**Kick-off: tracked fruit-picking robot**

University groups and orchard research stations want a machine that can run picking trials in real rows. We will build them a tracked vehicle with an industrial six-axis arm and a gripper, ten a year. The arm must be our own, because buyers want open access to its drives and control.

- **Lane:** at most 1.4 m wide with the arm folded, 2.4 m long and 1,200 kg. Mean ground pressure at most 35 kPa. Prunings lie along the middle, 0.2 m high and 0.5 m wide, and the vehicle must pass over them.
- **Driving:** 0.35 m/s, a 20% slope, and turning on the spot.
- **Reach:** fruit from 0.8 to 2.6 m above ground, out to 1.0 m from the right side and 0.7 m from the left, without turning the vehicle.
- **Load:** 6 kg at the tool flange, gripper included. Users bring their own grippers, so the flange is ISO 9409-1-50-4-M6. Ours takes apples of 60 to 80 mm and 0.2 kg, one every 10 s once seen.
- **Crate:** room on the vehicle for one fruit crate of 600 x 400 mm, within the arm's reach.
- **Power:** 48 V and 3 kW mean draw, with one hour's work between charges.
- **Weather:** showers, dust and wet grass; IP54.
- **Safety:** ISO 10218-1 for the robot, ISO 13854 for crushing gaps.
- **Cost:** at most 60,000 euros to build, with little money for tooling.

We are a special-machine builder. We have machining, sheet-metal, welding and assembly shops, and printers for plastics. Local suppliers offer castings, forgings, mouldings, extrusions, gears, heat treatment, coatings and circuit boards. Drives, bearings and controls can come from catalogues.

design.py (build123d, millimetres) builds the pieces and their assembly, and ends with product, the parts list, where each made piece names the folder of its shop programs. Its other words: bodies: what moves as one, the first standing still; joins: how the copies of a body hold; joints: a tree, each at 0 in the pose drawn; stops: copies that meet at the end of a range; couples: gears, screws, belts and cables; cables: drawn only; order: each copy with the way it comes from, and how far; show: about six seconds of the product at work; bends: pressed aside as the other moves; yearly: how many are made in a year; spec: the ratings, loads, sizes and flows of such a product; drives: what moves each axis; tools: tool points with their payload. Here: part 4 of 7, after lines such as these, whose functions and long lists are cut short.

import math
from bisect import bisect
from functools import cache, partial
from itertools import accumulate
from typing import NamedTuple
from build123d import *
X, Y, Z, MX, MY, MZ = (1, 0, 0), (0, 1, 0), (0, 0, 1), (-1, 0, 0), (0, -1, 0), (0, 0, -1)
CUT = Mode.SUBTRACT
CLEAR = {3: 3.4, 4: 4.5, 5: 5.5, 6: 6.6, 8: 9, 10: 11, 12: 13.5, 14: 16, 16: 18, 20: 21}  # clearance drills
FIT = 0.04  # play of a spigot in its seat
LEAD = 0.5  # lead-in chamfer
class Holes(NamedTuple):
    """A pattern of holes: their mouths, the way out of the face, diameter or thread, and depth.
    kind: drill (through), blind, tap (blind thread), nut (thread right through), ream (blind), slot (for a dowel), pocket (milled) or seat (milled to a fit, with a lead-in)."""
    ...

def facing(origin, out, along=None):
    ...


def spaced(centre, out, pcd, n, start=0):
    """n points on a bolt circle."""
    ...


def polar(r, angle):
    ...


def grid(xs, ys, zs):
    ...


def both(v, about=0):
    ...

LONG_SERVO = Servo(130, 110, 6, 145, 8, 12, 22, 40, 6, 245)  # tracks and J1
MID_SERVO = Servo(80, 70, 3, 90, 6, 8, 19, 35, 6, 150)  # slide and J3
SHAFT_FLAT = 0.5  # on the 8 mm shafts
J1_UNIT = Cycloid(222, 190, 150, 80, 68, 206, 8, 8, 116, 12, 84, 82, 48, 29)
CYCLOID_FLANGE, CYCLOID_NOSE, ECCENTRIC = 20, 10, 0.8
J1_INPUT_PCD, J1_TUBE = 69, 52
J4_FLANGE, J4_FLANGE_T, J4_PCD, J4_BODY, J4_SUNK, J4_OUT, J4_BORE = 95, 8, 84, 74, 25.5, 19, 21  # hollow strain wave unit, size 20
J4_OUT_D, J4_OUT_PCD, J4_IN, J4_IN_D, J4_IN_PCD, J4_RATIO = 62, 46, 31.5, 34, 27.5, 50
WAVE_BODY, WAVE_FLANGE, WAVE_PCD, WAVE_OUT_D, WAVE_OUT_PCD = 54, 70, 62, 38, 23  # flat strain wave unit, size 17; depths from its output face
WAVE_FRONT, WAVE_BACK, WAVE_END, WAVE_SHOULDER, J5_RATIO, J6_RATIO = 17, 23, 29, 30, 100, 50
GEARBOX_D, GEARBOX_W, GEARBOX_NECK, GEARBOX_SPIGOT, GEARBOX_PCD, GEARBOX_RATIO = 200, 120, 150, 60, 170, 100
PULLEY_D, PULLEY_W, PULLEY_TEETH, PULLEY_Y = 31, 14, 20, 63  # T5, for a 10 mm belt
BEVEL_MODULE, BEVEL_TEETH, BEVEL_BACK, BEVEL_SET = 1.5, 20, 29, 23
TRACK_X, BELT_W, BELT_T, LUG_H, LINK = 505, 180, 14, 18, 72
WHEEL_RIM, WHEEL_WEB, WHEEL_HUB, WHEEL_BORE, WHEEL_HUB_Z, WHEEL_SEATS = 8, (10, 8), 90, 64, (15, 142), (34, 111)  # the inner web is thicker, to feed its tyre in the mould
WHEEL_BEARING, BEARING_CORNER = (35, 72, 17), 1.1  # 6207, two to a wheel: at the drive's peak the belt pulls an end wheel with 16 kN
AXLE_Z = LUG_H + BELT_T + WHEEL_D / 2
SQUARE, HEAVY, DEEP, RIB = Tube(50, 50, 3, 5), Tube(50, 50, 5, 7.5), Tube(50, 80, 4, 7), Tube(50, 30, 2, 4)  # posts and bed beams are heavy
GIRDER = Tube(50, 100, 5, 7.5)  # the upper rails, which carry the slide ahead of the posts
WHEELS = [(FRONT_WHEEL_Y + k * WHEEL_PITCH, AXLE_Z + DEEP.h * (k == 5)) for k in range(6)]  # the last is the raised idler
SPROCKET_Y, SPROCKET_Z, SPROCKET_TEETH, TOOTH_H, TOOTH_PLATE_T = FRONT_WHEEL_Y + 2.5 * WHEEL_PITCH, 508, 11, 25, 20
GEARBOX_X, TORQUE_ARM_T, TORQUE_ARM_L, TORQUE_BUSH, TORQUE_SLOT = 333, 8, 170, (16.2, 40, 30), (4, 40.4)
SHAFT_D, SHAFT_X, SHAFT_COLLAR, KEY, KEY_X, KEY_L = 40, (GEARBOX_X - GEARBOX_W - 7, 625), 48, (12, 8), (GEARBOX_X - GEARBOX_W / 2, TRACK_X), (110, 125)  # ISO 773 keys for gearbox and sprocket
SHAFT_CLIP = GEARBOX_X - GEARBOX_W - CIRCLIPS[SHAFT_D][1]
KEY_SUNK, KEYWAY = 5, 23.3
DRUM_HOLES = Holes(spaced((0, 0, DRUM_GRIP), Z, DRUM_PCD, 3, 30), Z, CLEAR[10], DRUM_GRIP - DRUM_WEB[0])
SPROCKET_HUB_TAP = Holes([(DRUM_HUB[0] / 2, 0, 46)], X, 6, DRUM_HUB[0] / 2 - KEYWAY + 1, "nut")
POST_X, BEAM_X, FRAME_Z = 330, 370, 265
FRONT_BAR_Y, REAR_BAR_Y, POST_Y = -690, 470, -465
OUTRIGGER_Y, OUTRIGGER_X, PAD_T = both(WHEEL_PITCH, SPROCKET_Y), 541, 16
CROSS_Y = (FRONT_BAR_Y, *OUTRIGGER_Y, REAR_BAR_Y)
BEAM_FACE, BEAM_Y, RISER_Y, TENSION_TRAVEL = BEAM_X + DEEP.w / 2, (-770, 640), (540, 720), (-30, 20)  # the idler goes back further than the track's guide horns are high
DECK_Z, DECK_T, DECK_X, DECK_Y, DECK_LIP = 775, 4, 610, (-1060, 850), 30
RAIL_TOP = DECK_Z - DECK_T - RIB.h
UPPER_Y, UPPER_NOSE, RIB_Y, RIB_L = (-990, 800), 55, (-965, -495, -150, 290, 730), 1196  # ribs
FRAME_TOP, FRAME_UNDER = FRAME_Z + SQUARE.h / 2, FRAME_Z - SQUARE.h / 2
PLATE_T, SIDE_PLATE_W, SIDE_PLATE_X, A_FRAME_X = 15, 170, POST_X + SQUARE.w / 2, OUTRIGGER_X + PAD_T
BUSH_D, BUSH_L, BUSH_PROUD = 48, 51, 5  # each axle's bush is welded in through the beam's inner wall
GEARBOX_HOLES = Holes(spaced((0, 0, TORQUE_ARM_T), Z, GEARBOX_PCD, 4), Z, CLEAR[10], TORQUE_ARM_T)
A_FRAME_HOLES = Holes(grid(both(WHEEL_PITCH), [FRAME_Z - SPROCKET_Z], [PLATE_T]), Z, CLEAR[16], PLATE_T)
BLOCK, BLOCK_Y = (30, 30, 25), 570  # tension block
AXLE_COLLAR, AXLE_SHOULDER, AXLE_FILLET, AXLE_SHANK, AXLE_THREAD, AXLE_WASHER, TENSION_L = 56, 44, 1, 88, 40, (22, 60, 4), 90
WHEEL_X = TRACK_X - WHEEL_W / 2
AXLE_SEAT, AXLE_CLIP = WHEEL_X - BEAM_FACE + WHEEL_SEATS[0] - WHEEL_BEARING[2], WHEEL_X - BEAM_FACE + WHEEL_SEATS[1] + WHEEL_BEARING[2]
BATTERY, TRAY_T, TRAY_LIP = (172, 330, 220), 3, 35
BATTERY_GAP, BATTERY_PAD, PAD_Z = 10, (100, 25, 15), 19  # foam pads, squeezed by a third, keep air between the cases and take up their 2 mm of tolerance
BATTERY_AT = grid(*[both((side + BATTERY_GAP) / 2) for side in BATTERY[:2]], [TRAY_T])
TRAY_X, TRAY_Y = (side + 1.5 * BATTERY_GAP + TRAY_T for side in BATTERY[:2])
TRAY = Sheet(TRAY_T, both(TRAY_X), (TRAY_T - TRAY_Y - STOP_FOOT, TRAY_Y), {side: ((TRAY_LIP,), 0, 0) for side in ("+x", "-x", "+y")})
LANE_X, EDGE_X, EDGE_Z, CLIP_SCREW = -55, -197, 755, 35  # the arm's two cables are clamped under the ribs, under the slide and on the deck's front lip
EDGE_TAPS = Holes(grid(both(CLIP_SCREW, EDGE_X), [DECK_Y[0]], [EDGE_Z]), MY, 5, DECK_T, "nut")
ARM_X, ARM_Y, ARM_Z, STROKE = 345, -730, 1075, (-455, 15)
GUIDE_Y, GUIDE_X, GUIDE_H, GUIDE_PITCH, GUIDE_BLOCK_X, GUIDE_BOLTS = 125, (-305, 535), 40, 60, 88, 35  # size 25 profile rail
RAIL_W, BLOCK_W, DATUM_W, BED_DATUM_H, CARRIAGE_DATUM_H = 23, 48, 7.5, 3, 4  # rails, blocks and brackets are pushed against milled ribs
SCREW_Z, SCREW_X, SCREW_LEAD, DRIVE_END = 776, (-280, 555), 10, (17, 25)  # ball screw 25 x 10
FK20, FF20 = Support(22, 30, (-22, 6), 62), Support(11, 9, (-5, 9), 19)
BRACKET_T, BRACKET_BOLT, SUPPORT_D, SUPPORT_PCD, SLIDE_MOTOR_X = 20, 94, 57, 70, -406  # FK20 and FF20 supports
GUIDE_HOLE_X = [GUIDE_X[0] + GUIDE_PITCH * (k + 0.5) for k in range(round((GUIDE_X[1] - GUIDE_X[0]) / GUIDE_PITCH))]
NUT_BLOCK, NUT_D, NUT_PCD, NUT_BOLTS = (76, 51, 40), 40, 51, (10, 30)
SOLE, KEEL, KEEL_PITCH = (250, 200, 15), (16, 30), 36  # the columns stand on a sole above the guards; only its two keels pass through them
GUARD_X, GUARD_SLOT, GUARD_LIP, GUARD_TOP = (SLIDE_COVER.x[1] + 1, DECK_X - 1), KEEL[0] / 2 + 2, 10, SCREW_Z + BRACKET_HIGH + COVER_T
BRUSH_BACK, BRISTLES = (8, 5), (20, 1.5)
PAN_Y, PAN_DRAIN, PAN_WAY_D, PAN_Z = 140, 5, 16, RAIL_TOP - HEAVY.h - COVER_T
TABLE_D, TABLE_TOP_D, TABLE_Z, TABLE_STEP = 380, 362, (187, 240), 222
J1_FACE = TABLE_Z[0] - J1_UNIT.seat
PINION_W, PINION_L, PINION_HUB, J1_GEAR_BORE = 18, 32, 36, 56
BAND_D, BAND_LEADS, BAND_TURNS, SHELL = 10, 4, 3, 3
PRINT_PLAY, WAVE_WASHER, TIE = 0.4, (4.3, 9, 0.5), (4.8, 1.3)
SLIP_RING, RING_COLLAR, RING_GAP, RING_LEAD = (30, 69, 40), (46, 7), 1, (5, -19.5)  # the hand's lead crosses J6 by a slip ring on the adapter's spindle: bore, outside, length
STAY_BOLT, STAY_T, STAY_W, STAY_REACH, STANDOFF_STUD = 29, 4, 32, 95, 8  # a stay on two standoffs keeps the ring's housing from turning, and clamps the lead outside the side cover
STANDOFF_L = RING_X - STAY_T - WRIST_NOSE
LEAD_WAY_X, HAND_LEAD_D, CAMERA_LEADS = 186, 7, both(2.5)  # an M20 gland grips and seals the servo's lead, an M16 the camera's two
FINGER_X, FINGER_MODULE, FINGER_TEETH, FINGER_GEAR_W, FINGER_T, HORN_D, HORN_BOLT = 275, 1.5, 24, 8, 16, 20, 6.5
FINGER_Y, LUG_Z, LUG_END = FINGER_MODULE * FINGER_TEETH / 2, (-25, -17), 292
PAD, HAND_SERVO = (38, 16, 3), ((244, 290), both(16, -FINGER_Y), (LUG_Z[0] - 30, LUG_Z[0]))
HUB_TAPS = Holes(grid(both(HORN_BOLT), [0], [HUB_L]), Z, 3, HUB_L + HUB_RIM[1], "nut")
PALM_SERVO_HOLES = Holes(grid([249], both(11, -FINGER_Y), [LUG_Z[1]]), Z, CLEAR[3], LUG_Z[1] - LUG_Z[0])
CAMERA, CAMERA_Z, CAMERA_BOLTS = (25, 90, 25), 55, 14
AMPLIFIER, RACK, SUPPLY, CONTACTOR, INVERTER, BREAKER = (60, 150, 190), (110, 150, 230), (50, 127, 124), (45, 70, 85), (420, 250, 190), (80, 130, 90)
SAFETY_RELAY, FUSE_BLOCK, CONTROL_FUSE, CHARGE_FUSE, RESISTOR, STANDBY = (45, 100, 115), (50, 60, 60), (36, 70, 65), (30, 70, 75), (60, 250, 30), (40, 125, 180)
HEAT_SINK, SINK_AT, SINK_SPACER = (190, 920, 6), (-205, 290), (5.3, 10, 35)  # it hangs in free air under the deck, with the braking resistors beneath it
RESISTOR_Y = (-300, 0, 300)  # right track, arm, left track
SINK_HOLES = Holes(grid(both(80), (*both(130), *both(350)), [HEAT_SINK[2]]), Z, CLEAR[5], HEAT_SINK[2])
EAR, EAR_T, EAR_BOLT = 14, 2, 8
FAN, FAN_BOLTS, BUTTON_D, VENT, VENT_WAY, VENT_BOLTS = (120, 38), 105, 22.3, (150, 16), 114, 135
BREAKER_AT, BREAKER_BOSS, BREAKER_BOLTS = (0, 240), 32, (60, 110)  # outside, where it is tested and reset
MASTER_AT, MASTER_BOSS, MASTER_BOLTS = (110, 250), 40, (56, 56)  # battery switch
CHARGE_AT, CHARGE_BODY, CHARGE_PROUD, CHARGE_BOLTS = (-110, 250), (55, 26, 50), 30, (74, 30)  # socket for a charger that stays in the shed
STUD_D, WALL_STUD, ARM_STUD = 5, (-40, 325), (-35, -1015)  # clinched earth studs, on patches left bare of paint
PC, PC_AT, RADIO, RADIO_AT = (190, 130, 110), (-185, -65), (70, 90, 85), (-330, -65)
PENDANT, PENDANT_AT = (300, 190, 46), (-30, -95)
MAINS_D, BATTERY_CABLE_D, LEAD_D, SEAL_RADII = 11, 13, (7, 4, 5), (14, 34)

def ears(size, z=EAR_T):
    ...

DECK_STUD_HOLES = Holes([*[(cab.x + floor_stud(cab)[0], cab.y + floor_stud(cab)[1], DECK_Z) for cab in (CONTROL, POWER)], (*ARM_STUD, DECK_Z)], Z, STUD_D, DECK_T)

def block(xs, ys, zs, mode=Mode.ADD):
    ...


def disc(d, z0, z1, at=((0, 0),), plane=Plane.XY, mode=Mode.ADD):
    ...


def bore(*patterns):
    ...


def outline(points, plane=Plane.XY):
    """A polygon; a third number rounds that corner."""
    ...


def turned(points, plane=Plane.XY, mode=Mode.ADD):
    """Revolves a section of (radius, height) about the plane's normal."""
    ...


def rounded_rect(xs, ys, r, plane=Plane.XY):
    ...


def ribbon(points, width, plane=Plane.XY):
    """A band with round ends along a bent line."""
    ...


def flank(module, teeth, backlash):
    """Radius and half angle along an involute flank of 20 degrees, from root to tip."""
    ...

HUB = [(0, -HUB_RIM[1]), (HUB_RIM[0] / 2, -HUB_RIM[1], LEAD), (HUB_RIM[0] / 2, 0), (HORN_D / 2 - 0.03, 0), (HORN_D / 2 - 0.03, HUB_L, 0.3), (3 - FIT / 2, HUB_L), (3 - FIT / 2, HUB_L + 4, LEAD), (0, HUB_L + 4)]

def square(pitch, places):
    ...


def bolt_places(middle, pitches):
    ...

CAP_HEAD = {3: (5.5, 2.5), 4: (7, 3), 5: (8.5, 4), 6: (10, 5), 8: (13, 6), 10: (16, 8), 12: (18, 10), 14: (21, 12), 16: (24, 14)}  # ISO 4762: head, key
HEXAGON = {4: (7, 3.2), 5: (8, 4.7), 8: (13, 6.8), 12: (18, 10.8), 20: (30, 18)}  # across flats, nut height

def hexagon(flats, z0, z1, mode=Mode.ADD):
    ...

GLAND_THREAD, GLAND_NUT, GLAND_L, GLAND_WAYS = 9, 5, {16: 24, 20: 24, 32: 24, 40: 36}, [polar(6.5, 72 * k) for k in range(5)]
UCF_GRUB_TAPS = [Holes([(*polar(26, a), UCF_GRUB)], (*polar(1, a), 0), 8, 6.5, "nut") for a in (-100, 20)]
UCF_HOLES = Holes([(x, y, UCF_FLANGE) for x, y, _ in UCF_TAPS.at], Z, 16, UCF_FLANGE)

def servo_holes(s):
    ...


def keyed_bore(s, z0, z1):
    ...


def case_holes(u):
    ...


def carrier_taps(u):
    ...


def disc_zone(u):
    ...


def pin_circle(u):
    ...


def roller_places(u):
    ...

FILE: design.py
@cache
def make_cycloid_case(u):
    r, (a, b) = u.carrier / 2 + 0.1, disc_zone(u)
    with BuildPart() as part:
        turned([(r, CYCLOID_NOSE), (u.body / 2, CYCLOID_NOSE, 1), (u.body / 2, u.seat - CYCLOID_FLANGE), (u.flange / 2, u.seat - CYCLOID_FLANGE, 1), (u.flange / 2, u.seat, 1), (u.body / 2 - FIT / 2, u.seat), (u.body / 2 - FIT / 2, u.length, 1),
                (r, u.length), (r, b + 11), (r + 4, b + 11), (r + 4, b + 3), (r, b + 3), (r, b), (pin_circle(u), b), (pin_circle(u), a), (r, a), (r, a - 2), (r + 4, a - 2), (r + 4, a - 10), (r, a - 10)])  # two main bearings, the pin ring between them
        if u.ratio < 40:
            disc(7, a, b, spaced((0, 0, 0), Z, 2 * pin_circle(u), u.ratio + 1))
        bore(case_holes(u))
    return part.part


@cache
def make_cycloid_carrier(u):
    r, (a, b), hub = u.carrier / 2, disc_zone(u), u.sleeve / 2 + 0.1
    with BuildPart() as part:
        turned([(u.bore / 2, 0), (r - FIT / 2, 0, 1), (r - FIT / 2, a - 9.9), (r + 3.9, a - 9.9), (r + 3.9, a - 2.1), (r, a - 2.1), (r, a - 0.3), (hub, a - 0.3), (hub, a - 6), (u.bore / 2, a - 6)])
        turned([(hub, b + 0.3), (r, b + 0.3), (r, b + 3.1), (r + 3.9, b + 3.1), (r + 3.9, b + 10.9), (r, b + 10.9), (r, u.length - 2), (hub, u.length - 2)])
        disc(0.075 * u.carrier, a - 1, b + 1, roller_places(u))
        if u.bore:
            turned([(u.bore / 2, 0), (J1_TUBE / 2, 0), (J1_TUBE / 2, TABLE_Z[1] - J1_FACE), (u.bore / 2, TABLE_Z[1] - J1_FACE, 1)])  # guard tube for the harness
        bore(carrier_taps(u))
    return part.part


@cache
def make_cycloid_discs(u):
    a, b = disc_zone(u)
    r = pin_circle(u) - 2 * ECCENTRIC - (3.7 if u.ratio < 40 else -0.6)
    with BuildPart() as part:
        for s, z0, z1 in ((1, a + 0.1, (a + b) / 2), (-1, (a + b) / 2, b - 0.1)):
            with BuildSketch(Plane.XY.offset(z0)):
                with Locations((s * ECCENTRIC, 0)):
                    if u.ratio < 40:
                        Polygon(*[polar(r + ECCENTRIC * (1, 1, -1, -1)[k % 4], 90 * k / u.ratio) for k in range(4 * u.ratio)], align=None)
                    else:
                        Circle(r)
                    Circle(u.sleeve / 2 + 2 + 2 * ECCENTRIC + 0.1, mode=CUT)
                    with Locations(*[p[:2] for p in roller_places(u)]):
                        Circle(0.0375 * u.carrier + ECCENTRIC + 0.05, mode=CUT)
            extrude(amount=z1 - z0)
    return part.part


J1_INPUT_TAPS = Holes(spaced((0, 0, J1_UNIT.top), Z, J1_INPUT_PCD, 6), Z, 5, 11, "nut")


@cache
def make_cycloid_input(u, servo=None):
    a, b = disc_zone(u)
    with BuildPart() as part:
        disc(u.sleeve, a - 5.9, u.top)
        disc(u.sleeve + 4, a, (a + b) / 2 - 0.2, [(ECCENTRIC, 0)])
        disc(u.sleeve + 4, (a + b) / 2 + 0.2, b, [(-ECCENTRIC, 0)])
        if servo:
            keyed_bore(servo, u.top - 34, u.top)
        else:
            disc(J1_GEAR_BORE - FIT, u.top, u.top + 4)
            disc(J1_TUBE + 1, 0, u.top + 4, mode=CUT)
            bore(J1_INPUT_TAPS)
    return part.part


J4_HOLES = Holes(spaced((0, 0, J4_FLANGE_T), Z, J4_PCD, 12), Z, 3.5, J4_FLANGE_T)
J4_OUT_TAPS = Holes(spaced((0, 0, J4_OUT), Z, J4_OUT_PCD, 8), Z, 4, 9, "nut")
J4_IN_TAPS = Holes(spaced((0, 0, -J4_IN), MZ, J4_IN_PCD, 6), MZ, 3, 5, "nut")


def make_j4_housing():
    r, body_r = J4_OUT_D / 2 + 0.1, J4_BODY / 2
    with BuildPart() as part:
        turned([(13.1, -J4_SUNK), (body_r - FIT / 2, -J4_SUNK, 0.8), (body_r - FIT / 2, 0), (J4_FLANGE / 2, 0), (J4_FLANGE / 2, J4_FLANGE_T, LEAD), (body_r, J4_FLANGE_T), (body_r, J4_OUT - 3, 0.8), (r, J4_OUT - 3), (r, 13), (r + 3, 13), (r + 3, 6), (r, 6),
                (r, -10), (26, -10), (26, -20), (13.1, -20)])  # crossed roller bearing and circular spline
        bore(J4_HOLES)
    return part.part


def make_j4_output():
    r = J4_OUT_D / 2 - FIT / 2
    with BuildPart() as part:
        turned([(13.1, J4_OUT), (r, J4_OUT, LEAD), (r, 12.9), (r + 3, 12.9), (r + 3, 6.1), (r, 6.1), (r, 3), (25.8, 3), (25.8, -19.5), (25, -19.5), (25, 3), (13.1, 3)])  # with the flexspline
        bore(J4_OUT_TAPS)
    return part.part


def make_j4_input():
    with BuildPart() as part:
        turned([(J4_BORE / 2, -J4_IN), (J4_IN_D / 2 - FIT / 2, -J4_IN, 0.3), (J4_IN_D / 2 - FIT / 2, -J4_SUNK - 0.1), (13, -J4_SUNK - 0.1), (13, -19.9), (24.8, -19.9), (24.8, -11), (13, -11), (13, J4_OUT), (J4_BORE / 2, J4_OUT, LEAD)])  # with the wave generator
        bore(J4_IN_TAPS)
    return part.part


WAVE_HOLES = Holes(spaced((0, 0, -WAVE_FRONT), Z, WAVE_PCD, 8), Z, CLEAR[3], WAVE_BACK - WAVE_FRONT)
WAVE_TAPS = Holes(spaced((0, 0, 0), Z, WAVE_OUT_PCD, 6), Z, 4, 8, "nut")


@cache
def make_wave_housing():
    r, outer = WAVE_OUT_D / 2 + 0.1, WAVE_BODY / 2 - FIT / 2
    with BuildPart() as part:
        turned([(r, -3), (outer, -3, LEAD), (outer, -WAVE_FRONT), (WAVE_FLANGE / 2, -WAVE_FRONT), (WAVE_FLANGE / 2, -WAVE_BACK), (outer, -WAVE_BACK), (outer, -WAVE_END, LEAD), (6.1, -WAVE_END), (6.1, -25), (22, -25), (22, -12), (r, -12), (r, -10), (r + 3, -10), (r + 3, -5), (r, -5)])
        bore(WAVE_HOLES)
    return part.part


@cache
def make_wave_output():
    r = WAVE_OUT_D / 2 - FIT / 2
    with BuildPart() as part:
        turned([(0, 0), (r, 0, 0.3), (r, -5.1), (r + 3, -5.1), (r + 3, -9.9), (r, -9.9), (r, -12.3), (21.8, -12.3), (21.8, -24.5), (21, -24.5), (21, -13.2), (0, -13.2)])
        bore(WAVE_TAPS)
    return part.part


def make_wave_input(length):
    with BuildPart() as part:
        turned([(0, -13.3), (4, -13.3), (4, -18), (20.8, -18), (20.8, -24.9), (6, -24.9), (6, -WAVE_SHOULDER), (4, -WAVE_SHOULDER), (4, -length, LEAD), (0, -length)])
        block((4 - SHAFT_FLAT, 5), both(4), (-length, -length + 13.5), CUT)
    return part.part


GEARBOX_AXIS = -LONG_SERVO.frame / 2
GEARBOX_TAPS = Holes(spaced((0, 0, 0), Z, GEARBOX_PCD, 4), Z, 10, 18, "nut")
GEARBOX_MOTOR_TAPS = Holes(spaced((GEARBOX_NECK, 0, GEARBOX_AXIS), X, LONG_SERVO.pcd, 4, 45), X, 8, 16, "nut")


@cache
def make_gearbox():
    neck = facing((0, 0, GEARBOX_AXIS), X)
    with BuildPart() as part:
        turned([(0, 0), (GEARBOX_D / 2, 0, 2), (GEARBOX_D / 2, -GEARBOX_W, 8), (0, -GEARBOX_W)])
        disc(104, 60, GEARBOX_NECK - 16, plane=neck)
        block((GEARBOX_NECK - 18, GEARBOX_NECK), both(LONG_SERVO.frame / 2), (2 * GEARBOX_AXIS, 0))
        disc(GEARBOX_SPIGOT - FIT, 0, 5)
        disc(GEARBOX_D - 24, -GEARBOX_W + 14, -24, mode=CUT)
        disc(56.2, -GEARBOX_W, 5, mode=CUT)
        disc(40.2, 50, GEARBOX_NECK, plane=neck, mode=CUT)
        disc(48.2, 105, 120, plane=neck, mode=CUT)
        disc(LONG_SERVO.spigot, GEARBOX_NECK - 7, GEARBOX_NECK, plane=neck, mode=CUT)
        bore(GEARBOX_TAPS, GEARBOX_MOTOR_TAPS)
    return part.part


def make_torque_bush():
    """The screw clamps its inner sleeve, which is the longer."""
    inside, outside, length = TORQUE_BUSH
    with BuildPart() as part:
        disc(CAP_HEAD[16][0], 0, length)
        turned([(0, 2), (outside / 2, 2, 1), (outside / 2, length - 2, 1), (0, length - 2)])
        disc(inside, 0, length, mode=CUT)
    return part.part


@cache
def make_gearbox_output():
    with BuildPart() as part:
        turned([(SHAFT_D / 2, 0, 1), (28, 0), (28, -24.1), (80, -24.1), (80, -44), (33, -44), (33, -GEARBOX_W + 14.1), (28, -GEARBOX_W + 14.1), (28, -GEARBOX_W), (SHAFT_D / 2, -GEARBOX_W)])  # with the crown wheel
        block((0, KEYWAY), both(KEY[0] / 2), (-GEARBOX_W, 0), CUT)
    return part.part


@cache
def make_gearbox_input():
    with BuildPart() as part:
        turned([(0, 8), (20, 8), (20, 30.1), (24, 30.1), (24, 44.9), (20, 44.9), (20, 100, 3), (0, 100)])
        keyed_bore(LONG_SERVO, 8, LONG_SERVO.reach + 2)
    return part.part


PULLEY_TAP = Holes([(PULLEY_D / 2, 0, PULLEY_W / 2)], X, 4, PULLEY_D / 2 - 3, "nut")
BEVEL_TAP = Holes([(11, 0, BEVEL_SET)], X, 4, 8, "nut")


@cache
def make_pulley():
    with BuildPart() as part:
        disc(PULLEY_D, 0, PULLEY_W)
        with Locations((0, 0, PULLEY_W / 2)), PolarLocations(PULLEY_D / 2, PULLEY_TEETH):
            Box(2.4, 2.2, PULLEY_W, mode=CUT)
        for z in (0, PULLEY_W - 1.2):
            disc(PULLEY_D + 5, z, z + 1.2)
        disc(8, 0, PULLEY_W, mode=CUT)
        bore(PULLEY_TAP)
    return part.part


def make_belt(centres):
    with BuildPart() as part:  # teeth not drawn
        with BuildSketch():
            with Locations((centres / 2, 0)):
                SlotCenterToCenter(centres, PULLEY_D + 2)
                SlotCenterToCenter(centres, PULLEY_D, mode=CUT)
        extrude(amount=10)
    return part.part


@cache
def make_bevel():
    """Mitre gear, its apex at the origin."""
    r, m, k = BEVEL_MODULE * BEVEL_TEETH / 2, BEVEL_MODULE, 0.5 ** 0.5
    back = [(s * f * math.sin(math.radians(a)), f * math.cos(math.radians(a)) - r / k) for s, run in ((-1, 1), (1, -1)) for f, a in flank(m, BEVEL_TEETH / k, 0.25)[::2 * run]]
    heel = [(r + h * k, y, r - h * k) for y, h in [(back[0][0], -1.6 * m), *back[1:-1], (back[-1][0], -1.6 * m)]]
    with BuildPart() as tooth:
        loft([Face(Wire.make_polygon([Vector(p) * f for p in heel])) for f in (1, 0.72)], ruled=True)
    root = (r - 1.25 * m * k, r + 1.25 * m * k)
    with BuildPart() as part:
        turned([(4, 0.7 * root[1]), (0.7 * root[0], 0.7 * root[1]), (root[0] + 0.1, root[1] + 0.12), (11, root[1] + 2.9), (11, BEVEL_BACK - 1.5), (5.5, BEVEL_BACK - 1.5), (5.5, BEVEL_BACK), (4, BEVEL_BACK)])
        with PolarLocations(0, BEVEL_TEETH):
            add(tooth.part)
        bore(BEVEL_TAP)
    return part.part


# ---------------------------------------------------------------- bought: slide
RAIL_H, RAIL_CAP = 22, (11, 2.5)
GUIDE_HOLES = Holes(grid(GUIDE_HOLE_X, [0], [13]), Z, 7, 13)
GUIDE_TAPS = Holes(grid(both(GUIDE_BOLTS / 2), both(GUIDE_BOLTS / 2), [GUIDE_H]), Z, 6, 8, "nut")


def rail_section(gap, x):
    half = [(RAIL_W / 2, 0), (RAIL_W / 2, 6), (8.3, 9.5), (8.3, 13), (RAIL_W / 2, 16.5), (RAIL_W / 2, 20), (9.5, RAIL_H)]
    half = [(y + gap, z + gap * (z > 19)) for y, z in half]
    return outline(half + [(-y, z) for y, z in half[::-1]], Plane.YZ.offset(x))


@cache
def make_guide_rail():
    with BuildPart() as part:
        extrude(rail_section(0, GUIDE_X[0]), GUIDE_X[1] - GUIDE_X[0], dir=X)
        disc(RAIL_CAP[0], GUIDE_HOLES.depth, RAIL_H, GUIDE_HOLES.at, mode=CUT)
        bore(GUIDE_HOLES)
    return part.part


@cache
def make_guide_block():
    with BuildPart() as part:
        block(both(29), both(BLOCK_W / 2), (5.5, GUIDE_H))
        block(both(42), both(23), (6, GUIDE_H - 1))
        extrude(rail_section(0.05, -42), 84, dir=X, mode=CUT)
        bore(GUIDE_TAPS)
    return part.part


SCREW_L, NUT_FLANGE, NUT_L = SCREW_X[1] - SCREW_X[0], 12, 85
BALL_NUT_HOLES = Holes(spaced((0, 0, -NUT_FLANGE), MZ, NUT_PCD, 4, 45), MZ, CLEAR[6], NUT_FLANGE)


def make_ball_screw():
    """Its ends are those for an FK20 and an FF20."""
    r, start, end = DRIVE_END[0] / 2, -FK20.journal - DRIVE_END[1], SCREW_L + FF20.journal
    with BuildPart() as part:
        turned([(0, start), (r, start, LEAD), (r, -FK20.journal), (10, -FK20.journal, LEAD), (10, 0), (12.5, 0), (12.5, SCREW_L), (10, SCREW_L), (10, end, LEAD), (0, end)])
    return part.part


def make_ball_nut():
    with BuildPart() as part:
        disc(62, -NUT_FLANGE, 0)
        block(both(31), both(24), (-NUT_FLANGE, 0), Mode.INTERSECT)
        turned([(0, 0), (NUT_D / 2 - FIT / 2, 0), (NUT_D / 2 - FIT / 2, NUT_L - NUT_FLANGE, 1), (0, NUT_L - NUT_FLANGE)])
        disc(25, -NUT_FLANGE, NUT_L, mode=CUT)
        bore(BALL_NUT_HOLES)
    return part.part


def support_holes(flange):
    return Holes(spaced((0, 0, flange), Z, SUPPORT_PCD, 4, 45), Z, CLEAR[6], flange)


def make_support(u):
    with BuildPart() as part:
        extrude(rounded_rect(both(34), both(34), 8), u.flange)
        disc(SUPPORT_D - FIT, -u.spigot, 0)
        disc(30.2, -u.spigot, u.flange, mode=CUT)
        disc(40.2, *u.bearings, mode=CUT)
        bore(support_holes(u.flange))
    return part.part


def make_support_ring(u):
    """The inner rings; in the fixed support with their collars and lock nut."""
    (a, b), end = u.bearings, u.journal - u.spigot
    with BuildPart() as part:
        disc(40, a + 0.1, b - 0.1)
        disc(30, *((-u.spigot, end) if u is FK20 else u.bearings))
        if u is FK20:
            disc(35, u.flange + 1, end)
        disc(20, -u.spigot, u.journal, mode=CUT)
    return part.part


def make_brush():
    """The tips of its bristles lie on the x axis, but where the keel stands and bends them aside."""
    (back, high), (long, thick) = BRUSH_BACK, BRISTLES
    with BuildPart() as part:
        block(GUARD_X, (long, long + back), both(high / 2))
        block(GUARD_X, (0, long), both(thick / 2))
        block(both(SOLE[0] / 2 + 2, ARM_X), both(KEEL[0] / 2), both(high), CUT)
    return part.part


def make_coupling():
    with BuildPart() as part:
        turned([(0, 0), (20, 0, 1), (20, 20), (18, 20), (18, 30), (20, 30), (20, 50, 1), (0, 50)])
        keyed_bore(MID_SERVO, 0, 24)
        disc(DRIVE_END[0], 26, 50, mode=CUT)
    return part.part


@cache
def make_buffer(d, high, m, stud, upper_stud=0):
    with BuildPart() as part:
        disc(d, 0, high)
        disc(m, -stud, high + upper_stud)
    return part.part


# ---------------------------------------------------------------- bought: electrics and gripper
@cache
def make_module(size, fins=0, taps=None):
    """A housed unit that stands on two screwed ears."""
    w, d, h = size
    with BuildPart() as part:
        block(both(w / 2), both(d / 2), (0, h))
        chamfer(part.edges().filter_by(Axis.Y).group_by(Axis.Z)[-1], 2)
        block(both(min(w / 2, 20)), both(d / 2 + EAR), (0, EAR_T))
        for k in range(fins):
            block(both(1.5, (k + 0.5 - fins / 2) * (w - 10) / fins), (-d / 2, -0.15 * d), (h - 10, h), CUT)
        block(both(0.25 * w), (0.25 * d, 0.42 * d), (h, h + 8))  # sockets
        bore(ears(size), *[taps] * bool(taps))
    return part.part


PC_TAP = Holes([(-55, 0, PC[2])], Z, 6, 12, "nut")


def make_pc():
    with BuildPart() as part:
        add(make_module(PC, 14))
        bore(PC_TAP)
    return part.part


def make_navigation_camera():
    with BuildPart() as part:
        disc(6, -10, 0)
        turned([(0, 0), (16, 0), (16, 6), (8, 10), (8, 36), (0, 36)])
        extrude(rounded_rect(both(28), (36, 76), 8, Plane.XZ), 30, both=True)
        disc(30, 30, 50, [(0, 56)], Plane.XZ)
        disc(22, 46, 50, [(0, 56)], Plane.XZ, CUT)
    return part.part


POST_PITCH = 270
BATTERY_POSTS = Holes(grid([0], both(POST_PITCH / 2), [BATTERY[2] + 10]), Z, 8, 14, "nut")
BRAID = (BATTERY[1] + BATTERY_GAP - POST_PITCH, 18, 3)  # between the posts of two batteries that stand end to end
FUSE_BAR, FUSE_TOP = 2, (0, 40, 28)


@cache
def make_battery():
    w, d, h = BATTERY
    with BuildPart() as part:
        extrude(rounded_rect(both(w / 2), both(d / 2), 12), h)
        fillet(part.edges().filter_by(Axis.Z, reverse=True), 5)
        disc(18, h, BATTERY_POSTS.at[0][2], BATTERY_POSTS.at)
        bore(BATTERY_POSTS)
    return part.part


def make_battery_pad():
    """Drawn unsqueezed."""
    with BuildPart() as part:
        block(both(BATTERY_PAD[0] / 2), both(BATTERY_PAD[1] / 2), (0, BATTERY_PAD[2]))
    return part.part


def make_battery_link():
    length, width, t = BRAID
    with BuildPart() as part:
        extrude(ribbon([(0, 0), (length, 0)], width), t)
        disc(8.4, 0, t, [(0, 0), (length, 0)], mode=CUT)
    return part.part


def make_terminal_fuse():
    with BuildPart() as part:
        extrude(rounded_rect(both(11), (-11, FUSE_TOP[1] + 11), 4), FUSE_BAR)
        extrude(rounded_rect(both(11), both(11, FUSE_TOP[1]), 4), FUSE_TOP[2])
        disc(8.4, 0, FUSE_BAR, mode=CUT)
    return part.part


BOOT_GRIP, BOOT_WALL, BOOT_MOUTH = 0.2, 3, (9, 0, 2)


def make_terminal_boot():
    with BuildPart() as part:
        turned([(0, -10), (14, -10), (14, 14, 3), (0, 14)])
        disc(BATTERY_CABLE_D + 2 * BOOT_WALL, 0, 24, [BOOT_MOUTH[1:]], Plane.YZ)
        disc(18 - 2 * BOOT_GRIP, -10, 11, mode=CUT)
        disc(BATTERY_CABLE_D, 0, 24, [BOOT_MOUTH[1:]], Plane.YZ, CUT)
    return part.part


def make_link_boot():
    """It grips the link, and its skirt hangs free round both posts."""
    posts, skirt, foot = [(0, 0), (BRAID[0], 0)], BRAID[1] + 4, Plane.XY.offset(-8)
    with BuildPart() as part:
        extrude(ribbon(posts, skirt + 2 * BOOT_WALL, foot), 20 + BOOT_WALL)
        fillet(part.faces().sort_by(Axis.Z)[-1].edges(), BOOT_WALL)
        extrude(ribbon(posts, skirt, foot), 8, mode=CUT)
        extrude(ribbon(posts, BRAID[1] - 2 * BOOT_GRIP, foot), 20, mode=CUT)
    return part.part

def make_fuse_boot():
    half = 11 - BOOT_GRIP
    with BuildPart() as part:
        extrude(rounded_rect(both(half + BOOT_WALL), (-half - BOOT_WALL, FUSE_TOP[1] + half + BOOT_WALL), 6, Plane.XY.offset(-10)), 10 + FUSE_TOP[2] + BOOT_WALL)
        extrude(rounded_rect(both(half), (-half, FUSE_TOP[1] + half), 4, Plane.XY.offset(-10)), 10 + FUSE_TOP[2], mode=CUT)
        disc(BATTERY_CABLE_D, FUSE_TOP[2], FUSE_TOP[2] + BOOT_WALL, [FUSE_TOP], mode=CUT)
    return part.part


BREAKER_TAPS = Holes(bolt_places((0, 0), BREAKER_BOLTS), MZ, 4, 10, "nut")


def make_breaker():
    """In its housing, with a flap over lever and test button."""
    w, h, deep = BREAKER
    with BuildPart() as part:
        extrude(rounded_rect(both(w / 2), both(h / 2), 6), deep - 15)
        extrude(rounded_rect(both(w / 2 - 8), both(35), 4, Plane.XY.offset(deep - 15)), 15, taper=10)
        disc(BREAKER_BOSS, -20, 0)
        bore(BREAKER_TAPS)
    return part.part


MASTER_TAPS = Holes(grid(both(MASTER_BOLTS[0] / 2), both(MASTER_BOLTS[1] / 2), [0]), MZ, 4, 10, "nut")


def make_battery_switch():
    with BuildPart() as part:
        extrude(rounded_rect(both(36), both(36), 8), 30)
        disc(MASTER_BOSS, -20, 36)
        extrude(rounded_rect(both(8), both(28), 6, Plane.XY.offset(30)), 26)
        bore(MASTER_TAPS)
    return part.part


CHARGE_TAPS = Holes(grid(both(CHARGE_BOLTS[0] / 2), both(CHARGE_BOLTS[1] / 2), [0]), MZ, 4, 8, "nut")


def make_charging_socket():
    w, h, deep = CHARGE_BODY
    with BuildPart() as part:
        extrude(rounded_rect(*[both(side / 2 + 7) for side in CHARGE_BOLTS], 6), CHARGE_TAPS.depth)
        extrude(rounded_rect(both(w / 2), both(h / 2), 3, Plane.XY.offset(-deep)), deep + CHARGE_PROUD)
        for x in both(w / 4):  # the two poles lie deep, out of a finger's reach
            block(both(w / 4 - 3, x), (0, h / 2 - 3), (4, CHARGE_PROUD), CUT)
        bore(CHARGE_TAPS)
    return part.part


def make_socket_cap():
    sides = [side / 2 - BOOT_GRIP for side in CHARGE_BODY[:2]]
    with BuildPart() as part:
        extrude(rounded_rect(*[both(half + BOOT_WALL) for half in sides], 6, Plane.XY.offset(-16)), 16 + BOOT_WALL)
        extrude(rounded_rect(*map(both, sides), 3), 16, dir=MZ, mode=CUT)
        extrude(rounded_rect((sides[0], sides[0] + 18), both(9), 4), BOOT_WALL)  # pull tab
    return part.part


LUG_T, LUG_MOUTH = 1.7, (18.25, 0, 2.75)


@cache
def make_earth_lug():
    with BuildPart() as part:
        extrude(rounded_rect((-4.75, 12), both(4.75), 4), LUG_T)
        disc(2 * LUG_MOUTH[2], 10, LUG_MOUTH[0], [LUG_MOUTH[1:]], Plane.YZ)
        disc(5.3, 0, LUG_T, mode=CUT)
    return part.part


CLIP_BAND, CLIP_LEGS, CLIP_REACH = 2.3, 1.8, 7


@cache
def make_p_clip(d):
    """Its screw hole lies on the origin."""
    middle = [(-d / 2 - CLIP_REACH, d / 2 + CLIP_BAND)]
    with BuildPart() as part:
        disc(d + 2 * CLIP_BAND, -6, 6, middle, Plane.XZ)
        block((middle[0][0], CLIP_REACH), both(6), (0, CLIP_LEGS))
        disc(d, -6, 6, middle, Plane.XZ, CUT)
        disc(5.3, 0, CLIP_LEGS, mode=CUT)
    return part.part


def make_cable_tie():
    """Drawn tight round the band and the wall behind it; the band runs along x."""
    (w, t), ys, high = TIE, (-BAND_D / 2, BAND_D / 2 + SHELL), BAND_LEADS * BAND_D + SHELL
    with BuildPart() as part:
        extrude(rounded_rect((ys[0] - t, ys[1] + t), (-t, high + t), t, Plane.YZ), w / 2, both=True)
        block(both(4), (ys[0] - 5.6, ys[0]), both(4, high / 2))
        block(both(w), ys, (0, high), CUT)
    return part.part


STANDOFF_TAP = Holes([(0, 0, STANDOFF_L)], Z, 4, 10, "tap")


def make_standoff():
    with BuildPart() as part:
        turned([(0, -STANDOFF_STUD), (2, -STANDOFF_STUD, 0.4), (2, 0), (0, 0)])
        hexagon(HEXAGON[4][0], 0, STANDOFF_L)
        bore(STANDOFF_TAP)
    return part.part


RING_BODY, RING_CORE, RING_OUTLET = SLIP_RING[2] - RING_COLLAR[1], 40, (SLIP_RING[1] / 2 + 6, 9)
RING_TAPS = [Holes([(*polar(RING_COLLAR[0] / 2, a), RING_BODY + RING_COLLAR[1] / 2)], (*polar(1, a), 0), 4, (RING_COLLAR[0] - SLIP_RING[0]) / 2 + 0.2, "nut") for a in (90, 180)]


def make_slip_ring_rotor():
    inside, collar, lip = SLIP_RING[0] / 2, RING_COLLAR[0] / 2, RING_GAP - 0.2
    with BuildPart() as part:
        turned([(inside, 0, LEAD), (collar, 0), (collar, lip), (RING_CORE / 2, lip), (RING_CORE / 2, RING_BODY), (collar, RING_BODY), (collar, SLIP_RING[2], LEAD), (inside, SLIP_RING[2], LEAD)])
        bore(*RING_TAPS)
    return part.part


def make_slip_ring_housing():
    """Its forked tab lies loosely round the head of one of the stay's screws."""
    inside, outside, fork = RING_CORE / 2 + 0.05, SLIP_RING[1] / 2, Plane.XY.offset(RING_GAP).rotated((0, 0, 45))
    bolt, gap = math.hypot(STAY_BOLT, STAY_BOLT), CAP_HEAD[4][0] + 0.6
    with BuildPart() as part:
        extrude(rounded_rect((outside - 5, bolt + 2), both(gap / 2 + 3), 1, fork), 1.5)
        extrude(ribbon([(bolt - 1, 0), (bolt + 5, 0)], gap, fork), 1.5, mode=CUT)
        turned([(inside, RING_GAP), (outside, RING_GAP), (outside, RING_BODY - 0.2, 1), (inside, RING_BODY - 0.2)])
        disc(HAND_LEAD_D + 5, outside - 3, RING_OUTLET[0], [(0, RING_OUTLET[1])], Plane.YZ)
    return part.part


FAN_TAPS = Holes(grid(both(FAN_BOLTS / 2), both(FAN_BOLTS / 2), [0]), MZ, 4, 14, "nut")


def make_fan():
    with BuildPart() as part:
        extrude(rounded_rect(both(FAN[0] / 2), both(FAN[0] / 2), 6), FAN[1])
        disc(FAN[0] - 6, 0, FAN[1], mode=CUT)
        disc(46, 0, FAN[1] - 2)
        with Locations((0, 0, 2)), PolarLocations(40, 4, 45):
            Box(38, 5, 4)
        with Locations((0, 0, 20)), PolarLocations(37, 7):
            Box(34, 28, 1.5, rotation=(40, 0, 0))
        bore(FAN_TAPS)
    return part.part


VENT_TAPS = Holes(square(VENT_BOLTS, [(0, 0)]), MZ, 4, 10, "nut")


def make_filter_vent():
    """Its louvres lean down and out; the filter mat behind them is not drawn"""
    side, deep = VENT
    with BuildPart() as part:
        extrude(rounded_rect(both(side / 2), both(side / 2), 6), deep)
        chamfer(part.faces().sort_by(Axis.Z)[-1].edges(), 3)
        block(both(FAN[0] / 2), both(FAN[0] / 2), (0, deep), CUT)
        with Locations((0, 0, deep - 6)), GridLocations(0, 12, 1, 10):
            Box(FAN[0] + 2, 15, 1.5, rotation=(-40, 0, 0))
        bore(VENT_TAPS)
    return part.part


def make_reset_button():
    with BuildPart() as part:
        turned([(0, -45), (9, -45), (9, -14), (11, -14), (11, 0), (15, 0), (15, 11, 1), (11, 11), (11, 10), (0, 10)])
    return part.part


def make_stop_button():
    with BuildPart() as part:
        turned([(0, -45), (9, -45), (9, -14), (11, -14), (11, 0), (15, 0), (15, 12), (10, 12), (10, 20), (20, 20), (20, 30, 5), (0, 32)])
    return part.part


def make_isolator():
    with BuildPart() as part:
        turned([(0, -45), (9, -45), (9, -14), (11, -14), (11, 0), (0, 0)])
        extrude(rounded_rect(both(32), both(32), 5), 6)
        extrude(rounded_rect(both(7), both(26), 5, Plane.XY.offset(6)), 16)
    return part.part


PLUG_SPOUT = 50


def make_arm_socket(size):
    r = size[0] / 2
    with BuildPart() as part:
        turned([(0, -22), (r, -22), (r, 0), (r + 4, 0), (r + 4, 4), (r - 1, 4), (r - 1, 24), (r - 3, 24), (r - 3, 8), (0, 8)])
        block((r - 5, r - 2), both(1.5), (8, 24))  # key
    return part.part


def make_arm_plug(size):
    """Its angled shell grips the cable, which leaves toward -x."""
    r, out = size[0] / 2, size[1]
    with BuildPart() as part:
        turned([(r - 1, 8), (r + 5, 8, 1), (r + 5, 38, 2), (r + 1, 38), (r + 1, out + 17, 6), (0, out + 17), (0, 24), (r - 1, 24)])
        turned([(0, 0), (13, 0), (13, PLUG_SPOUT - 16), (15, PLUG_SPOUT - 16), (15, PLUG_SPOUT, 3), (0, PLUG_SPOUT)], facing((0, 0, out), MX))
    return part.part


def make_pendant():
    w, d, h = PENDANT
    with BuildPart() as part:
        extrude(rounded_rect(both(w / 2), both(d / 2), 25), h)
        fillet(part.faces().sort_by(Axis.Z)[-1].edges(), 8)
        block((-w / 2 + 25, 0), both(d / 2 - 25), (h - 2, h), CUT)
        with Locations((70, 0, h)), GridLocations(20, 22, 5, 6):
            Box(14, 15, 3)
        disc(30, h, h + 16, [(w / 2 - 24, -d / 2 + 24)])  # stop button
        disc(16, h, h + 6, [(w / 2 - 22, d / 2 - 24)])  # mode key
        block((-w / 2 + 35, -w / 2 + 105), (d / 2, d / 2 + 6), (10, 30))  # enabling switch
    return part.part


def make_pendant_boot():
    with BuildPart() as part:
        turned([(0, 0), (22, 0), (22, 45), (16, 50), (11, 105), (0, 105)], facing((PENDANT[0] / 2, -40, PENDANT[2] / 2), X))
    return part.part


CAMERA_TAPS = Holes(grid([0], both(CAMERA_BOLTS), [0]), MX, 4, 8, "nut")


def make_stereo_camera():
    with BuildPart() as part:
        extrude(rounded_rect(both(CAMERA[1] / 2), both(CAMERA[2] / 2), 8, Plane.YZ), CAMERA[0])
        disc(11, CAMERA[0] - 1.5, CAMERA[0], grid(both(25), [0], [0]), Plane.YZ, CUT)
        bore(CAMERA_TAPS)
    return part.part


HAND_SERVO_TAPS = Holes([(x, y, LUG_Z[0]) for x, y, _ in PALM_SERVO_HOLES.at], Z, 3, 8, "nut")
HORN_TAPS = HUB_TAPS._replace(depth=7.5)


def make_hand_servo():
    with BuildPart() as part:
        extrude(rounded_rect(HAND_SERVO[0], HAND_SERVO[1], 3, Plane.XY.offset(HAND_SERVO[2][0])), HAND_SERVO[2][1] - HAND_SERVO[2][0])
        disc(8.1, LUG_Z[0] - 12, LUG_Z[0], [(FINGER_X, -FINGER_Y)], mode=CUT)
        bore(HAND_SERVO_TAPS)
    return part.part


def make_hand_horn():
    with BuildPart() as part:
        turned([(0, -11.7), (4, -11.7), (4, 0.3), (HORN_D / 2 - 0.05, 0.3), *HUB[4:]])
        bore(HORN_TAPS)
    return part.part


# ---------------------------------------------------------------- where each copy stands, what it moves with, and the order in which it goes in
at, bodies, joins, order = {}, {"frame": []}, [], []


def put(piece, body_name, *places):
    first = len(at.setdefault(piece, []))
    at[piece] += [p.location if isinstance(p, Plane) else p for p in places]
    names = [f"{piece}-{first + k + 1}" for k in range(len(places))]
    bodies.setdefault(body_name, []).extend(names)
    return names


def on(frame, origin, out=Z, along=None):
    return frame * facing(origin, out, along).location


def point(frame, p=(0, 0, 0)):
    return [round(v, 3) for v in (frame * Pos(*p)).position]


def way(frame, v=Z):
    return [round(c, 6) for c in (frame * Pos(*v)).position - frame.position]


def step(copies, *moves):
    """moves: (direction, distance), from the copies' place outward."""
    if len(moves) == 1:
        return {"put": copies, "from": list(moves[0][0]), "travel": moves[0][1]}
    return {"put": copies, "path": [[round(c * far, 3) for c in v] for v, far in moves]} if moves else {"put": copies}


def group(name, steps, *moves):
    return [{"group": name, "steps": steps}, step(["@" + name], *moves)]


def join(kind, a, b):
    joins.extend([p, q, kind] for p in a for q in b)


def screws(body_name, frame, holes, m, length, kind="Screw", far_side=False, travel=None):
    """A screw in each clearance hole of a pattern."""
    out = -Vector(holes.out) if far_side else Vector(holes.out)
    seats = [Vector(p) + out * holes.depth * far_side for p in holes.at]
    return step(put(f"{kind} M{m}x{length}", body_name, *[on(frame, p, tuple(out)) for p in seats]), (way(frame, out), travel or length + 10))


def grommet(body_name, place, hole, panel, holder):
    """place: on the outer face of the panel."""
    copy = put(f"Grommet {hole} x {panel}", body_name, place)
    join("snap", copy, [holder])
    return step(copy, (way(place), 20))


def cable_gland(body_name, piece, nut, place, panel, *way_in):
    """place: on the outer face of the panel. way_in: how the nut comes to the inner face."""
    return [step(put(piece, body_name, place), (way(place), 20)), step(put(nut, body_name, place * Pos(0, 0, -panel - GLAND_NUT)), (way(place, MZ), 10), *way_in)]


def washers(body_name, frame, holes, m):
    """A washer on each hole of a pattern, which spreads a steel screw's pull over aluminium."""
    return step(put(f"Washer M{m}", body_name, *[on(frame, p, holes.out) for p in holes.at]), (way(frame, holes.out), 80))


def sprung_screws(body_name, frame, holes, length):
    """M4 screws on wave washers, which keep their grip on plastic."""
    return [step(put("Wave washer M4", body_name, *[on(frame, p, holes.out) for p in holes.at]), (way(frame, holes.out), 30)),
            screws(body_name, frame * Pos(Vector(holes.out) * WAVE_WASHER[2]), holes, 4, length)]


def cable_tie(body_name, place, holder):
    copy = put("Cable tie", body_name, place)
    join("tie", copy, holder)
    return {"put": copy, "in_place": "tied"}


def earth_stud(name, place, panel, holder, *way_in):
    """place: on the far face of the panel, pointing through it."""
    stud, lugs[name] = put("Earth stud", "frame", place), place * Pos(0, 0, panel)
    join("press", stud, [holder])
    return [step(stud, (way(place, MZ), 20)), *[step(put(piece, "frame", lugs[name] * Pos(0, 0, z)), (way(place), 60), *way_in) for piece, z in (("Earth lug", 0), ("Nut M5", LUG_T))]]


def bearing(name, place, inner_body, outer_body):
    return put(f"Bearing {name} inner ring", inner_body, place), put(f"Bearing {name} outer ring", outer_body, place)


def servo(name, place, fixed, turning, spin=0):
    """Stator, brake and encoder; and the rotor."""
    return [c for part in ("stator", "brake", "encoder") for c in put(f"{name} {part}", fixed, place)], put(f"{name} rotor", turning, place * Rot(0, 0, spin))


def cycloid(name, case_body, case_at, carrier_body, carrier_at, input_body, input_at):
    return (put(f"{name} reducer case", case_body, case_at), put(f"{name} reducer carrier", carrier_body, carrier_at),
            put(f"{name} reducer discs", carrier_body, carrier_at), put(f"{name} reducer eccentric", input_body, input_at))


WORLD = Location()
joints, couples, drives, lugs = [], [], [], {}


def hinge(name, fixed, moves, frame, axis=Z, limits=None):
    joints.append({"name": name, "type": "hinge", "on": fixed, "moves": moves, "at": point(frame), "axis": way(frame, axis), **({"range": list(limits)} if limits else {})})


def couple(follows, drive, follower, driver, **words):
    couples.append({"follows": follows, "drive": drive, "between": [follower[0], driver[0]], **words})


def drive(joint, motor, rated, peak, speed, **words):
    drives.append({"joint": joint, "by": [motor[0][0], motor[1][0]], "rated": rated, "peak": peak, "speed": speed, "brake": True, **words})


# Machine screws and plain nuts go in with medium thread locker.
# The cut edges of folded sheet and sawn tube, which are too long for the tumbler, are brushed by hand, 0.2 to 0.5, before the coat.
# the frame: MIG fillet welds, in a jig
HANDS = {"right": 1, "left": -1}
cross = put("Cross bar", "frame", Pos(0, FRONT_BAR_Y, FRAME_Z), Pos(0, REAR_BAR_Y, FRAME_Z))
cross[1:1] = put("Outrigger", "frame", *[Pos(0, y, FRAME_Z) for y in OUTRIGGER_Y])
order += [step(cross[:1]), step(cross[1:], (Z, 100))]
uppers, beams = [], []
for s in HANDS.values():
    out = (s, 0, 0)
    rails = [put(name, "frame", facing((s * POST_X, y + SQUARE.w / 2, FRAME_Z), Z, Y))[0] for name, y in zip(("Front rail", "Middle rail", "Rear rail"), CROSS_Y)]
    hangers = put("Hanger", "frame", *[facing((s * BEAM_X, y, FRAME_UNDER), out, MZ) for y in CROSS_Y])
    beam = put("Track beam", "frame", facing((s * BEAM_X, 0, AXLE_Z), (0, 0, s), Y))
    bushes = put("Axle sleeve", "frame", *[facing((s * (BEAM_X - DEEP.w / 2 - BUSH_PROUD), y, z), out) for y, z in WHEELS[:5]])  # they keep the nuts from crushing the beam
    carrier = put("Idler carrier", "frame", facing((s * BEAM_X, 0, WHEELS[5][1]), Z, Y))
    tension = put("Tension block", "frame", facing((s * (BEAM_FACE + BLOCK[0] / 2), BLOCK_Y, WHEELS[5][1]), Y))
    pads = put("Outrigger pad", "frame", *[facing((s * OUTRIGGER_X, y, FRAME_Z), out) for y in OUTRIGGER_Y])
    posts = put("Post", "frame", *[facing((s * POST_X, y, FRAME_TOP), MY, Z) for y in (POST_Y, REAR_BAR_Y)])
    upper = put("Upper rail", "frame", facing((s * POST_X, 0, RAIL_TOP - GIRDER.h / 2), Z, Y))
    plate = put("Side plate", "frame", facing((s * SIDE_PLATE_X, SPROCKET_Y, SPROCKET_Z), out, (0, s, 0)))
    for k in range(3):
        join("weld", rails[k:k + 1], cross[k:k + 2])
    for a, b in [*zip(hangers, cross), *zip(pads, cross[1:]), (posts[0], rails[0]), (posts[1], cross[3])]:
        join("weld", [a], [b])
    for a, b in ((beam, hangers + carrier + bushes), (carrier, tension), (upper, posts + plate), (plate, rails[1:2])):
        join("weld", a, b)
    order += [step(rails, (Z, 100)), step(hangers, (MZ, 100)), step(beam, (MZ, 100)), step(bushes, ((-s, 0, 0), 60)), step(carrier, (Z, 100)), step(tension + pads, (out, 100)), step(posts, (Z, 100)), step(upper, (Z, 100)), step(plate, (out, 100))]
    uppers += upper
for y in both(GUIDE_Y, ARM_Y):
    beam, horn = (put(piece, "frame", Pos(0, y, RAIL_TOP - HEAVY.h / 2)) for piece in ("Bed beam", "Bed horn"))
    bed = put("Rail bed", "frame", Pos(0, y, RAIL_TOP))
    for a, b in ((beam, uppers), (horn, uppers[:1]), (bed, beam + horn + uppers)):  # the beds by stitches down both sides
        join("weld", a, b)
    order += [step(beam + horn, (Z, 100)), step(bed, (Z, 100))]
TRAY_AT = Pos(0, SPROCKET_Y, FRAME_TOP)
tray = put("Battery tray", "frame", TRAY_AT)
ribs = put("Deck rib", "frame", *[Pos(0, y, RAIL_TOP + RIB.h / 2) for y in RIB_Y])
deck = put("Deck", "frame", Pos(0, 0, DECK_Z) * Rot(0, 180, 0))
join("weld", tray, cross[1:3])
join("weld", ribs, uppers + deck)  # stitched to the deck
order += [step(tray, (Z, 600)), step(ribs, (Z, 100)), step(deck, (Z, 100))]
for name, p in zip(("Control", "Power"), DECK_STUD_HOLES.at):
    order += earth_stud((name, "deck"), on(WORLD, p, MZ, MX), DECK_T, deck[0], (MZ, 60), (MY, 2000))
order += earth_stud(("Arm", "deck"), on(WORLD, (*ARM_STUD, DECK_Z - DECK_T)), DECK_T, deck[0])
sink_at = on(WORLD, (*SINK_AT, DECK_Z - DECK_T - SINK_SPACER[2]), MZ, MX)
RESISTORS = [sink_at * Pos(0, y, HEAT_SINK[2]) for y in RESISTOR_Y]
order += [*group("heat sink", [step(put("Heat sink", "frame", sink_at)), step(put("Braking resistor", "frame", *RESISTORS), (MZ, 60)), *[screws("frame", place, ears(RESISTOR), 4, 8) for place in RESISTORS],
                               step(put("Sink spacer", "frame", *[sink_at * Pos(x, y, -SINK_SPACER[2]) for x, y, _ in SINK_HOLES.at]), (Z, 20))], (MZ, 40), (Y, 1100)),
          screws("frame", sink_at, SINK_HOLES, 5, 45)]
# each arm cable's five clamps: under two ribs, under both bed beams and on the deck's lip
CLIPS = [[*[on(WORLD, (LANE_X + s * CLIP_SCREW, y, z), MZ, (s, 0, 0)) for y, z in ((RIB_Y[3], RAIL_TOP), (RIB_Y[2], RAIL_TOP), (ARM_Y + GUIDE_Y, PAN_Z), (ARM_Y - GUIDE_Y, PAN_Z))], on(WORLD, p, MY, (s, 0, 0))]
         for s, p in zip((-1, 1), EDGE_TAPS.at)]
for places in CLIPS:
    order += [step(put("Cable clamp", "frame", *places[:2]), (MZ, 40)), step(put("Tapping screw", "frame", *[p * Pos(0, 0, CLIP_LEGS) for p in places[:2]]), (MZ, 20))]

# running gear and track drives
track_motors = {}
for hand, s in HANDS.items():
    out, inward, spin = (s, 0, 0), (-s, 0, 0), f"{hand} sprocket"
    belt = put("Track", "frame", Pos(s * TRACK_X, 0, 0))
    shaft_at = on(WORLD, (0, SPROCKET_Y, SPROCKET_Z), out, Z)
    level = on(WORLD, (0, SPROCKET_Y, SPROCKET_Z), out, (0, s, 0))
    axles = [on(WORLD, (s * BEAM_FACE, y, z), out) for y, z in WHEELS]
    stubs = put("Stub axle", "frame", *axles)
    seats = [on(a, (0, 0, -DEEP.w - BUSH_PROUD * (k < 5)), MZ) for k, a in enumerate(axles)]
    order += [step(stubs, (out, 250)), step(put("Washer M20", "frame", *seats), (inward, 40)), step(put("Lock nut M20", "frame", *[p * Pos(0, 0, AXLE_WASHER[2]) for p in seats]), (inward, 40))]
    push = on(WORLD, (s * (BEAM_FACE + BLOCK[0] / 2), WHEELS[5][0] - AXLE_COLLAR / 2 - TENSION_L, WHEELS[5][1]), MY)
    order += group(f"{hand} tension screw", [step(put("Tension screw", "frame", push)), step(put("Nut M12", "frame", push * Pos(0, 0, WHEELS[5][0] - AXLE_COLLAR / 2 - TENSION_L - BLOCK_Y)), (Y, TENSION_L))], (MY, TENSION_L))
    wheels = []
    for k, (axle, stub) in enumerate(zip(axles, stubs)):
        name, hub = f"{hand} wheel {k + 1}", axle * Pos(0, 0, WHEEL_X - BEAM_FACE)
        wheel, cap = put("Wheel", name, hub), put("Hub cap", name, hub * Pos(0, 0, WHEEL_HUB_Z[1]))
        near, far = (bearing("6207", hub * Pos(0, 0, z), "frame", name) for z in (WHEEL_SEATS[0] - WHEEL_BEARING[2], WHEEL_SEATS[1]))
        clip = put("Circlip", "frame", axle * Pos(0, 0, AXLE_CLIP))
        join("press", wheel, near[1] + far[1] + cap)
        join("snap", clip, [stub])
        order += [*group(name, [step(wheel), step([*near[0], *near[1]], (inward, 60)), step([*far[0], *far[1]], (out, 60))], (out, 200)), step(clip, (out, 40)), step(cap, (out, 40))]
        hinge(name, "frame", name, axle, (0, 0, s))
        wheels.append(wheel)
    shaft, keys = put("Sprocket shaft", spin, shaft_at), [put(piece, spin, shaft_at * Pos(SHAFT_D / 2 - KEY_SUNK, 0, x))[0] for piece, x in zip(("Gearbox key", "Key"), KEY_X)]
    units = [level * Pos(0, 0, x + PLATE_T) for x in (SIDE_PLATE_X, A_FRAME_X)]
    housings, rings = put("Flange bearing housing", "frame", *units), put("Flange bearing ring", spin, *units)
    teeth = put("Sprocket plate", spin, shaft_at * Pos(0, 0, TRACK_X - TOOTH_PLATE_T / 2))
    drum_at = [on(shaft_at, (0, 0, TRACK_X + v * TOOTH_PLATE_T / 2), (0, 0, v)) for v in (1, -1)]
    hubs, drums = put("Sprocket hub", spin, *drum_at), put("Sprocket drum", spin, *drum_at)
    box_at = on(WORLD, (s * GEARBOX_X, SPROCKET_Y, SPROCKET_Z), out, Y)  # the motor points to the rear, where it can be drawn off
    motor_at = on(WORLD, point(box_at, (GEARBOX_NECK, 0, GEARBOX_AXIS)), MY, MZ)
    gearbox = put("Gearbox housing", "frame", box_at), put("Gearbox output", spin, shaft_at * Pos(0, 0, GEARBOX_X)), put("Gearbox input", f"{hand} rotor", motor_at)
    motor = servo("Long servo", motor_at, "frame", f"{hand} rotor")
    track_motors[hand] = motor_at
    grubs = [[step(put("Set screw M8x6", spin, on(u, h.at[0], h.out)), (way(u, h.out), 20), (out, 400)) for h in UCF_GRUB_TAPS] for u in units]
    arm_at, bush_at = level * Pos(0, 0, GEARBOX_X), on(level, (0, -TORQUE_ARM_L, SIDE_PLATE_X), MZ)
    clip = put("Shaft circlip", spin, shaft_at * Pos(0, 0, SHAFT_CLIP))
    join("press", shaft, keys)
    join("snap", clip, shaft)
    order += [step(housings[:1] + rings[:1], (out, 300)), screws("frame", units[0], UCF_HOLES, 14, 30), step(shaft, (out, 420)), *grubs[0],
              step(put("Gearbox sleeve", spin, shaft_at * Pos(0, 0, GEARBOX_X)), (inward, 180), (MY, 1300)), step(keys[:1], (Z, 20), (inward, 120), (MY, 1300)), step(keys[1:], (Z, 30), (out, 300)),
              *group(f"{hand} gearmotor", [step([c for part in gearbox for c in part]), step(motor[0] + motor[1], (Y, 60)), screws("frame", motor_at, servo_holes(LONG_SERVO), 8, 25),
                                           step(put("Torque arm", "frame", arm_at), (out, 30)), screws("frame", arm_at, GEARBOX_HOLES, 10, 25)], (inward, 140), (Z, 40), (MY, 1300)),
              step(clip, (inward, 20), (MY, 1300)), step(put("Torque bush", "frame", bush_at), (inward, 60), (MY, 1300)),
              step(put("Screw M16x45", "frame", bush_at * Pos(0, 0, TORQUE_BUSH[2])), (inward, 75), (MY, 1300)),
              *group(spin, [step(teeth), *[step([c], (way(d), 50)) for d, hub, drum in zip(drum_at, hubs, drums) for c in (hub, drum)], *[screws(spin, d, DRUM_HOLES, 10, 45) for d in drum_at]], (out, 220)),
              step(put("Set screw M6x6", spin, *[on(d, (SHAFT_D / 2 - KEY_SUNK + KEY[1] + 6, 0, SPROCKET_HUB_TAP.at[0][2]), X) for d in drum_at]), (Z, 120)),
              step(put("A frame", "frame", level * Pos(0, 0, A_FRAME_X)), (out, 120)), screws("frame", level * Pos(0, 0, A_FRAME_X), A_FRAME_HOLES, 16, 30),
              step(housings[1:] + rings[1:], (out, 100)), screws("frame", units[1], UCF_HOLES, 14, 30), *grubs[1],
              {"put": belt, "in_place": "wound"}]
    hinge(f"{hand} track", "frame", spin, shaft_at * Pos(0, 0, TRACK_X), (0, 0, s))
    hinge(f"{hand} rotor", "frame", f"{hand} rotor", motor_at)
    couple(f"{hand} rotor", f"{hand} track", gearbox[2], gearbox[1], ratio=s * GEARBOX_RATIO, unit=True)
    for k, wheel in enumerate(wheels):
        couple(f"{hand} wheel {k + 1}", f"{hand} track", wheel, drums, belt=belt[0])
    drive(f"{hand} track", motor, 400, 900, 180)

BATTERIES, strap_at = [TRAY_AT * Pos(*p) for p in BATTERY_AT], TRAY_AT * Pos(0, 0, TRAY.t + BATTERY[2])
batteries = put("Battery", "frame", *BATTERIES)


def battery_pad(holder, x, y, out):
    pad = put("Battery pad", "frame", on(TRAY_AT, (x, y, TRAY.t + PAD_Z), out))
    join("glue", pad, [holder])
    return step(pad, (out, 20), (Z, 40), (MY, 1600))


for x, y, _ in BATTERY_AT:
    side = math.copysign(1, x)
    order.append(battery_pad(tray[0], side * (TRAY_X - TRAY_T), y, (-side, 0, 0)))
    if y > 0:
        order.append(battery_pad(tray[0], x, TRAY_Y - TRAY_T, MY))
for battery, (x, y, _) in list(zip(batteries, BATTERY_AT))[::-1]:  # each takes a pad on its front, and those on the right one toward their neighbour
    order += [step([battery], (MY, 1600)), battery_pad(battery, x, y - BATTERY[1] / 2, MY)]
    if x > 0:
        order.append(battery_pad(battery, BATTERY_GAP / 2, y, MX))
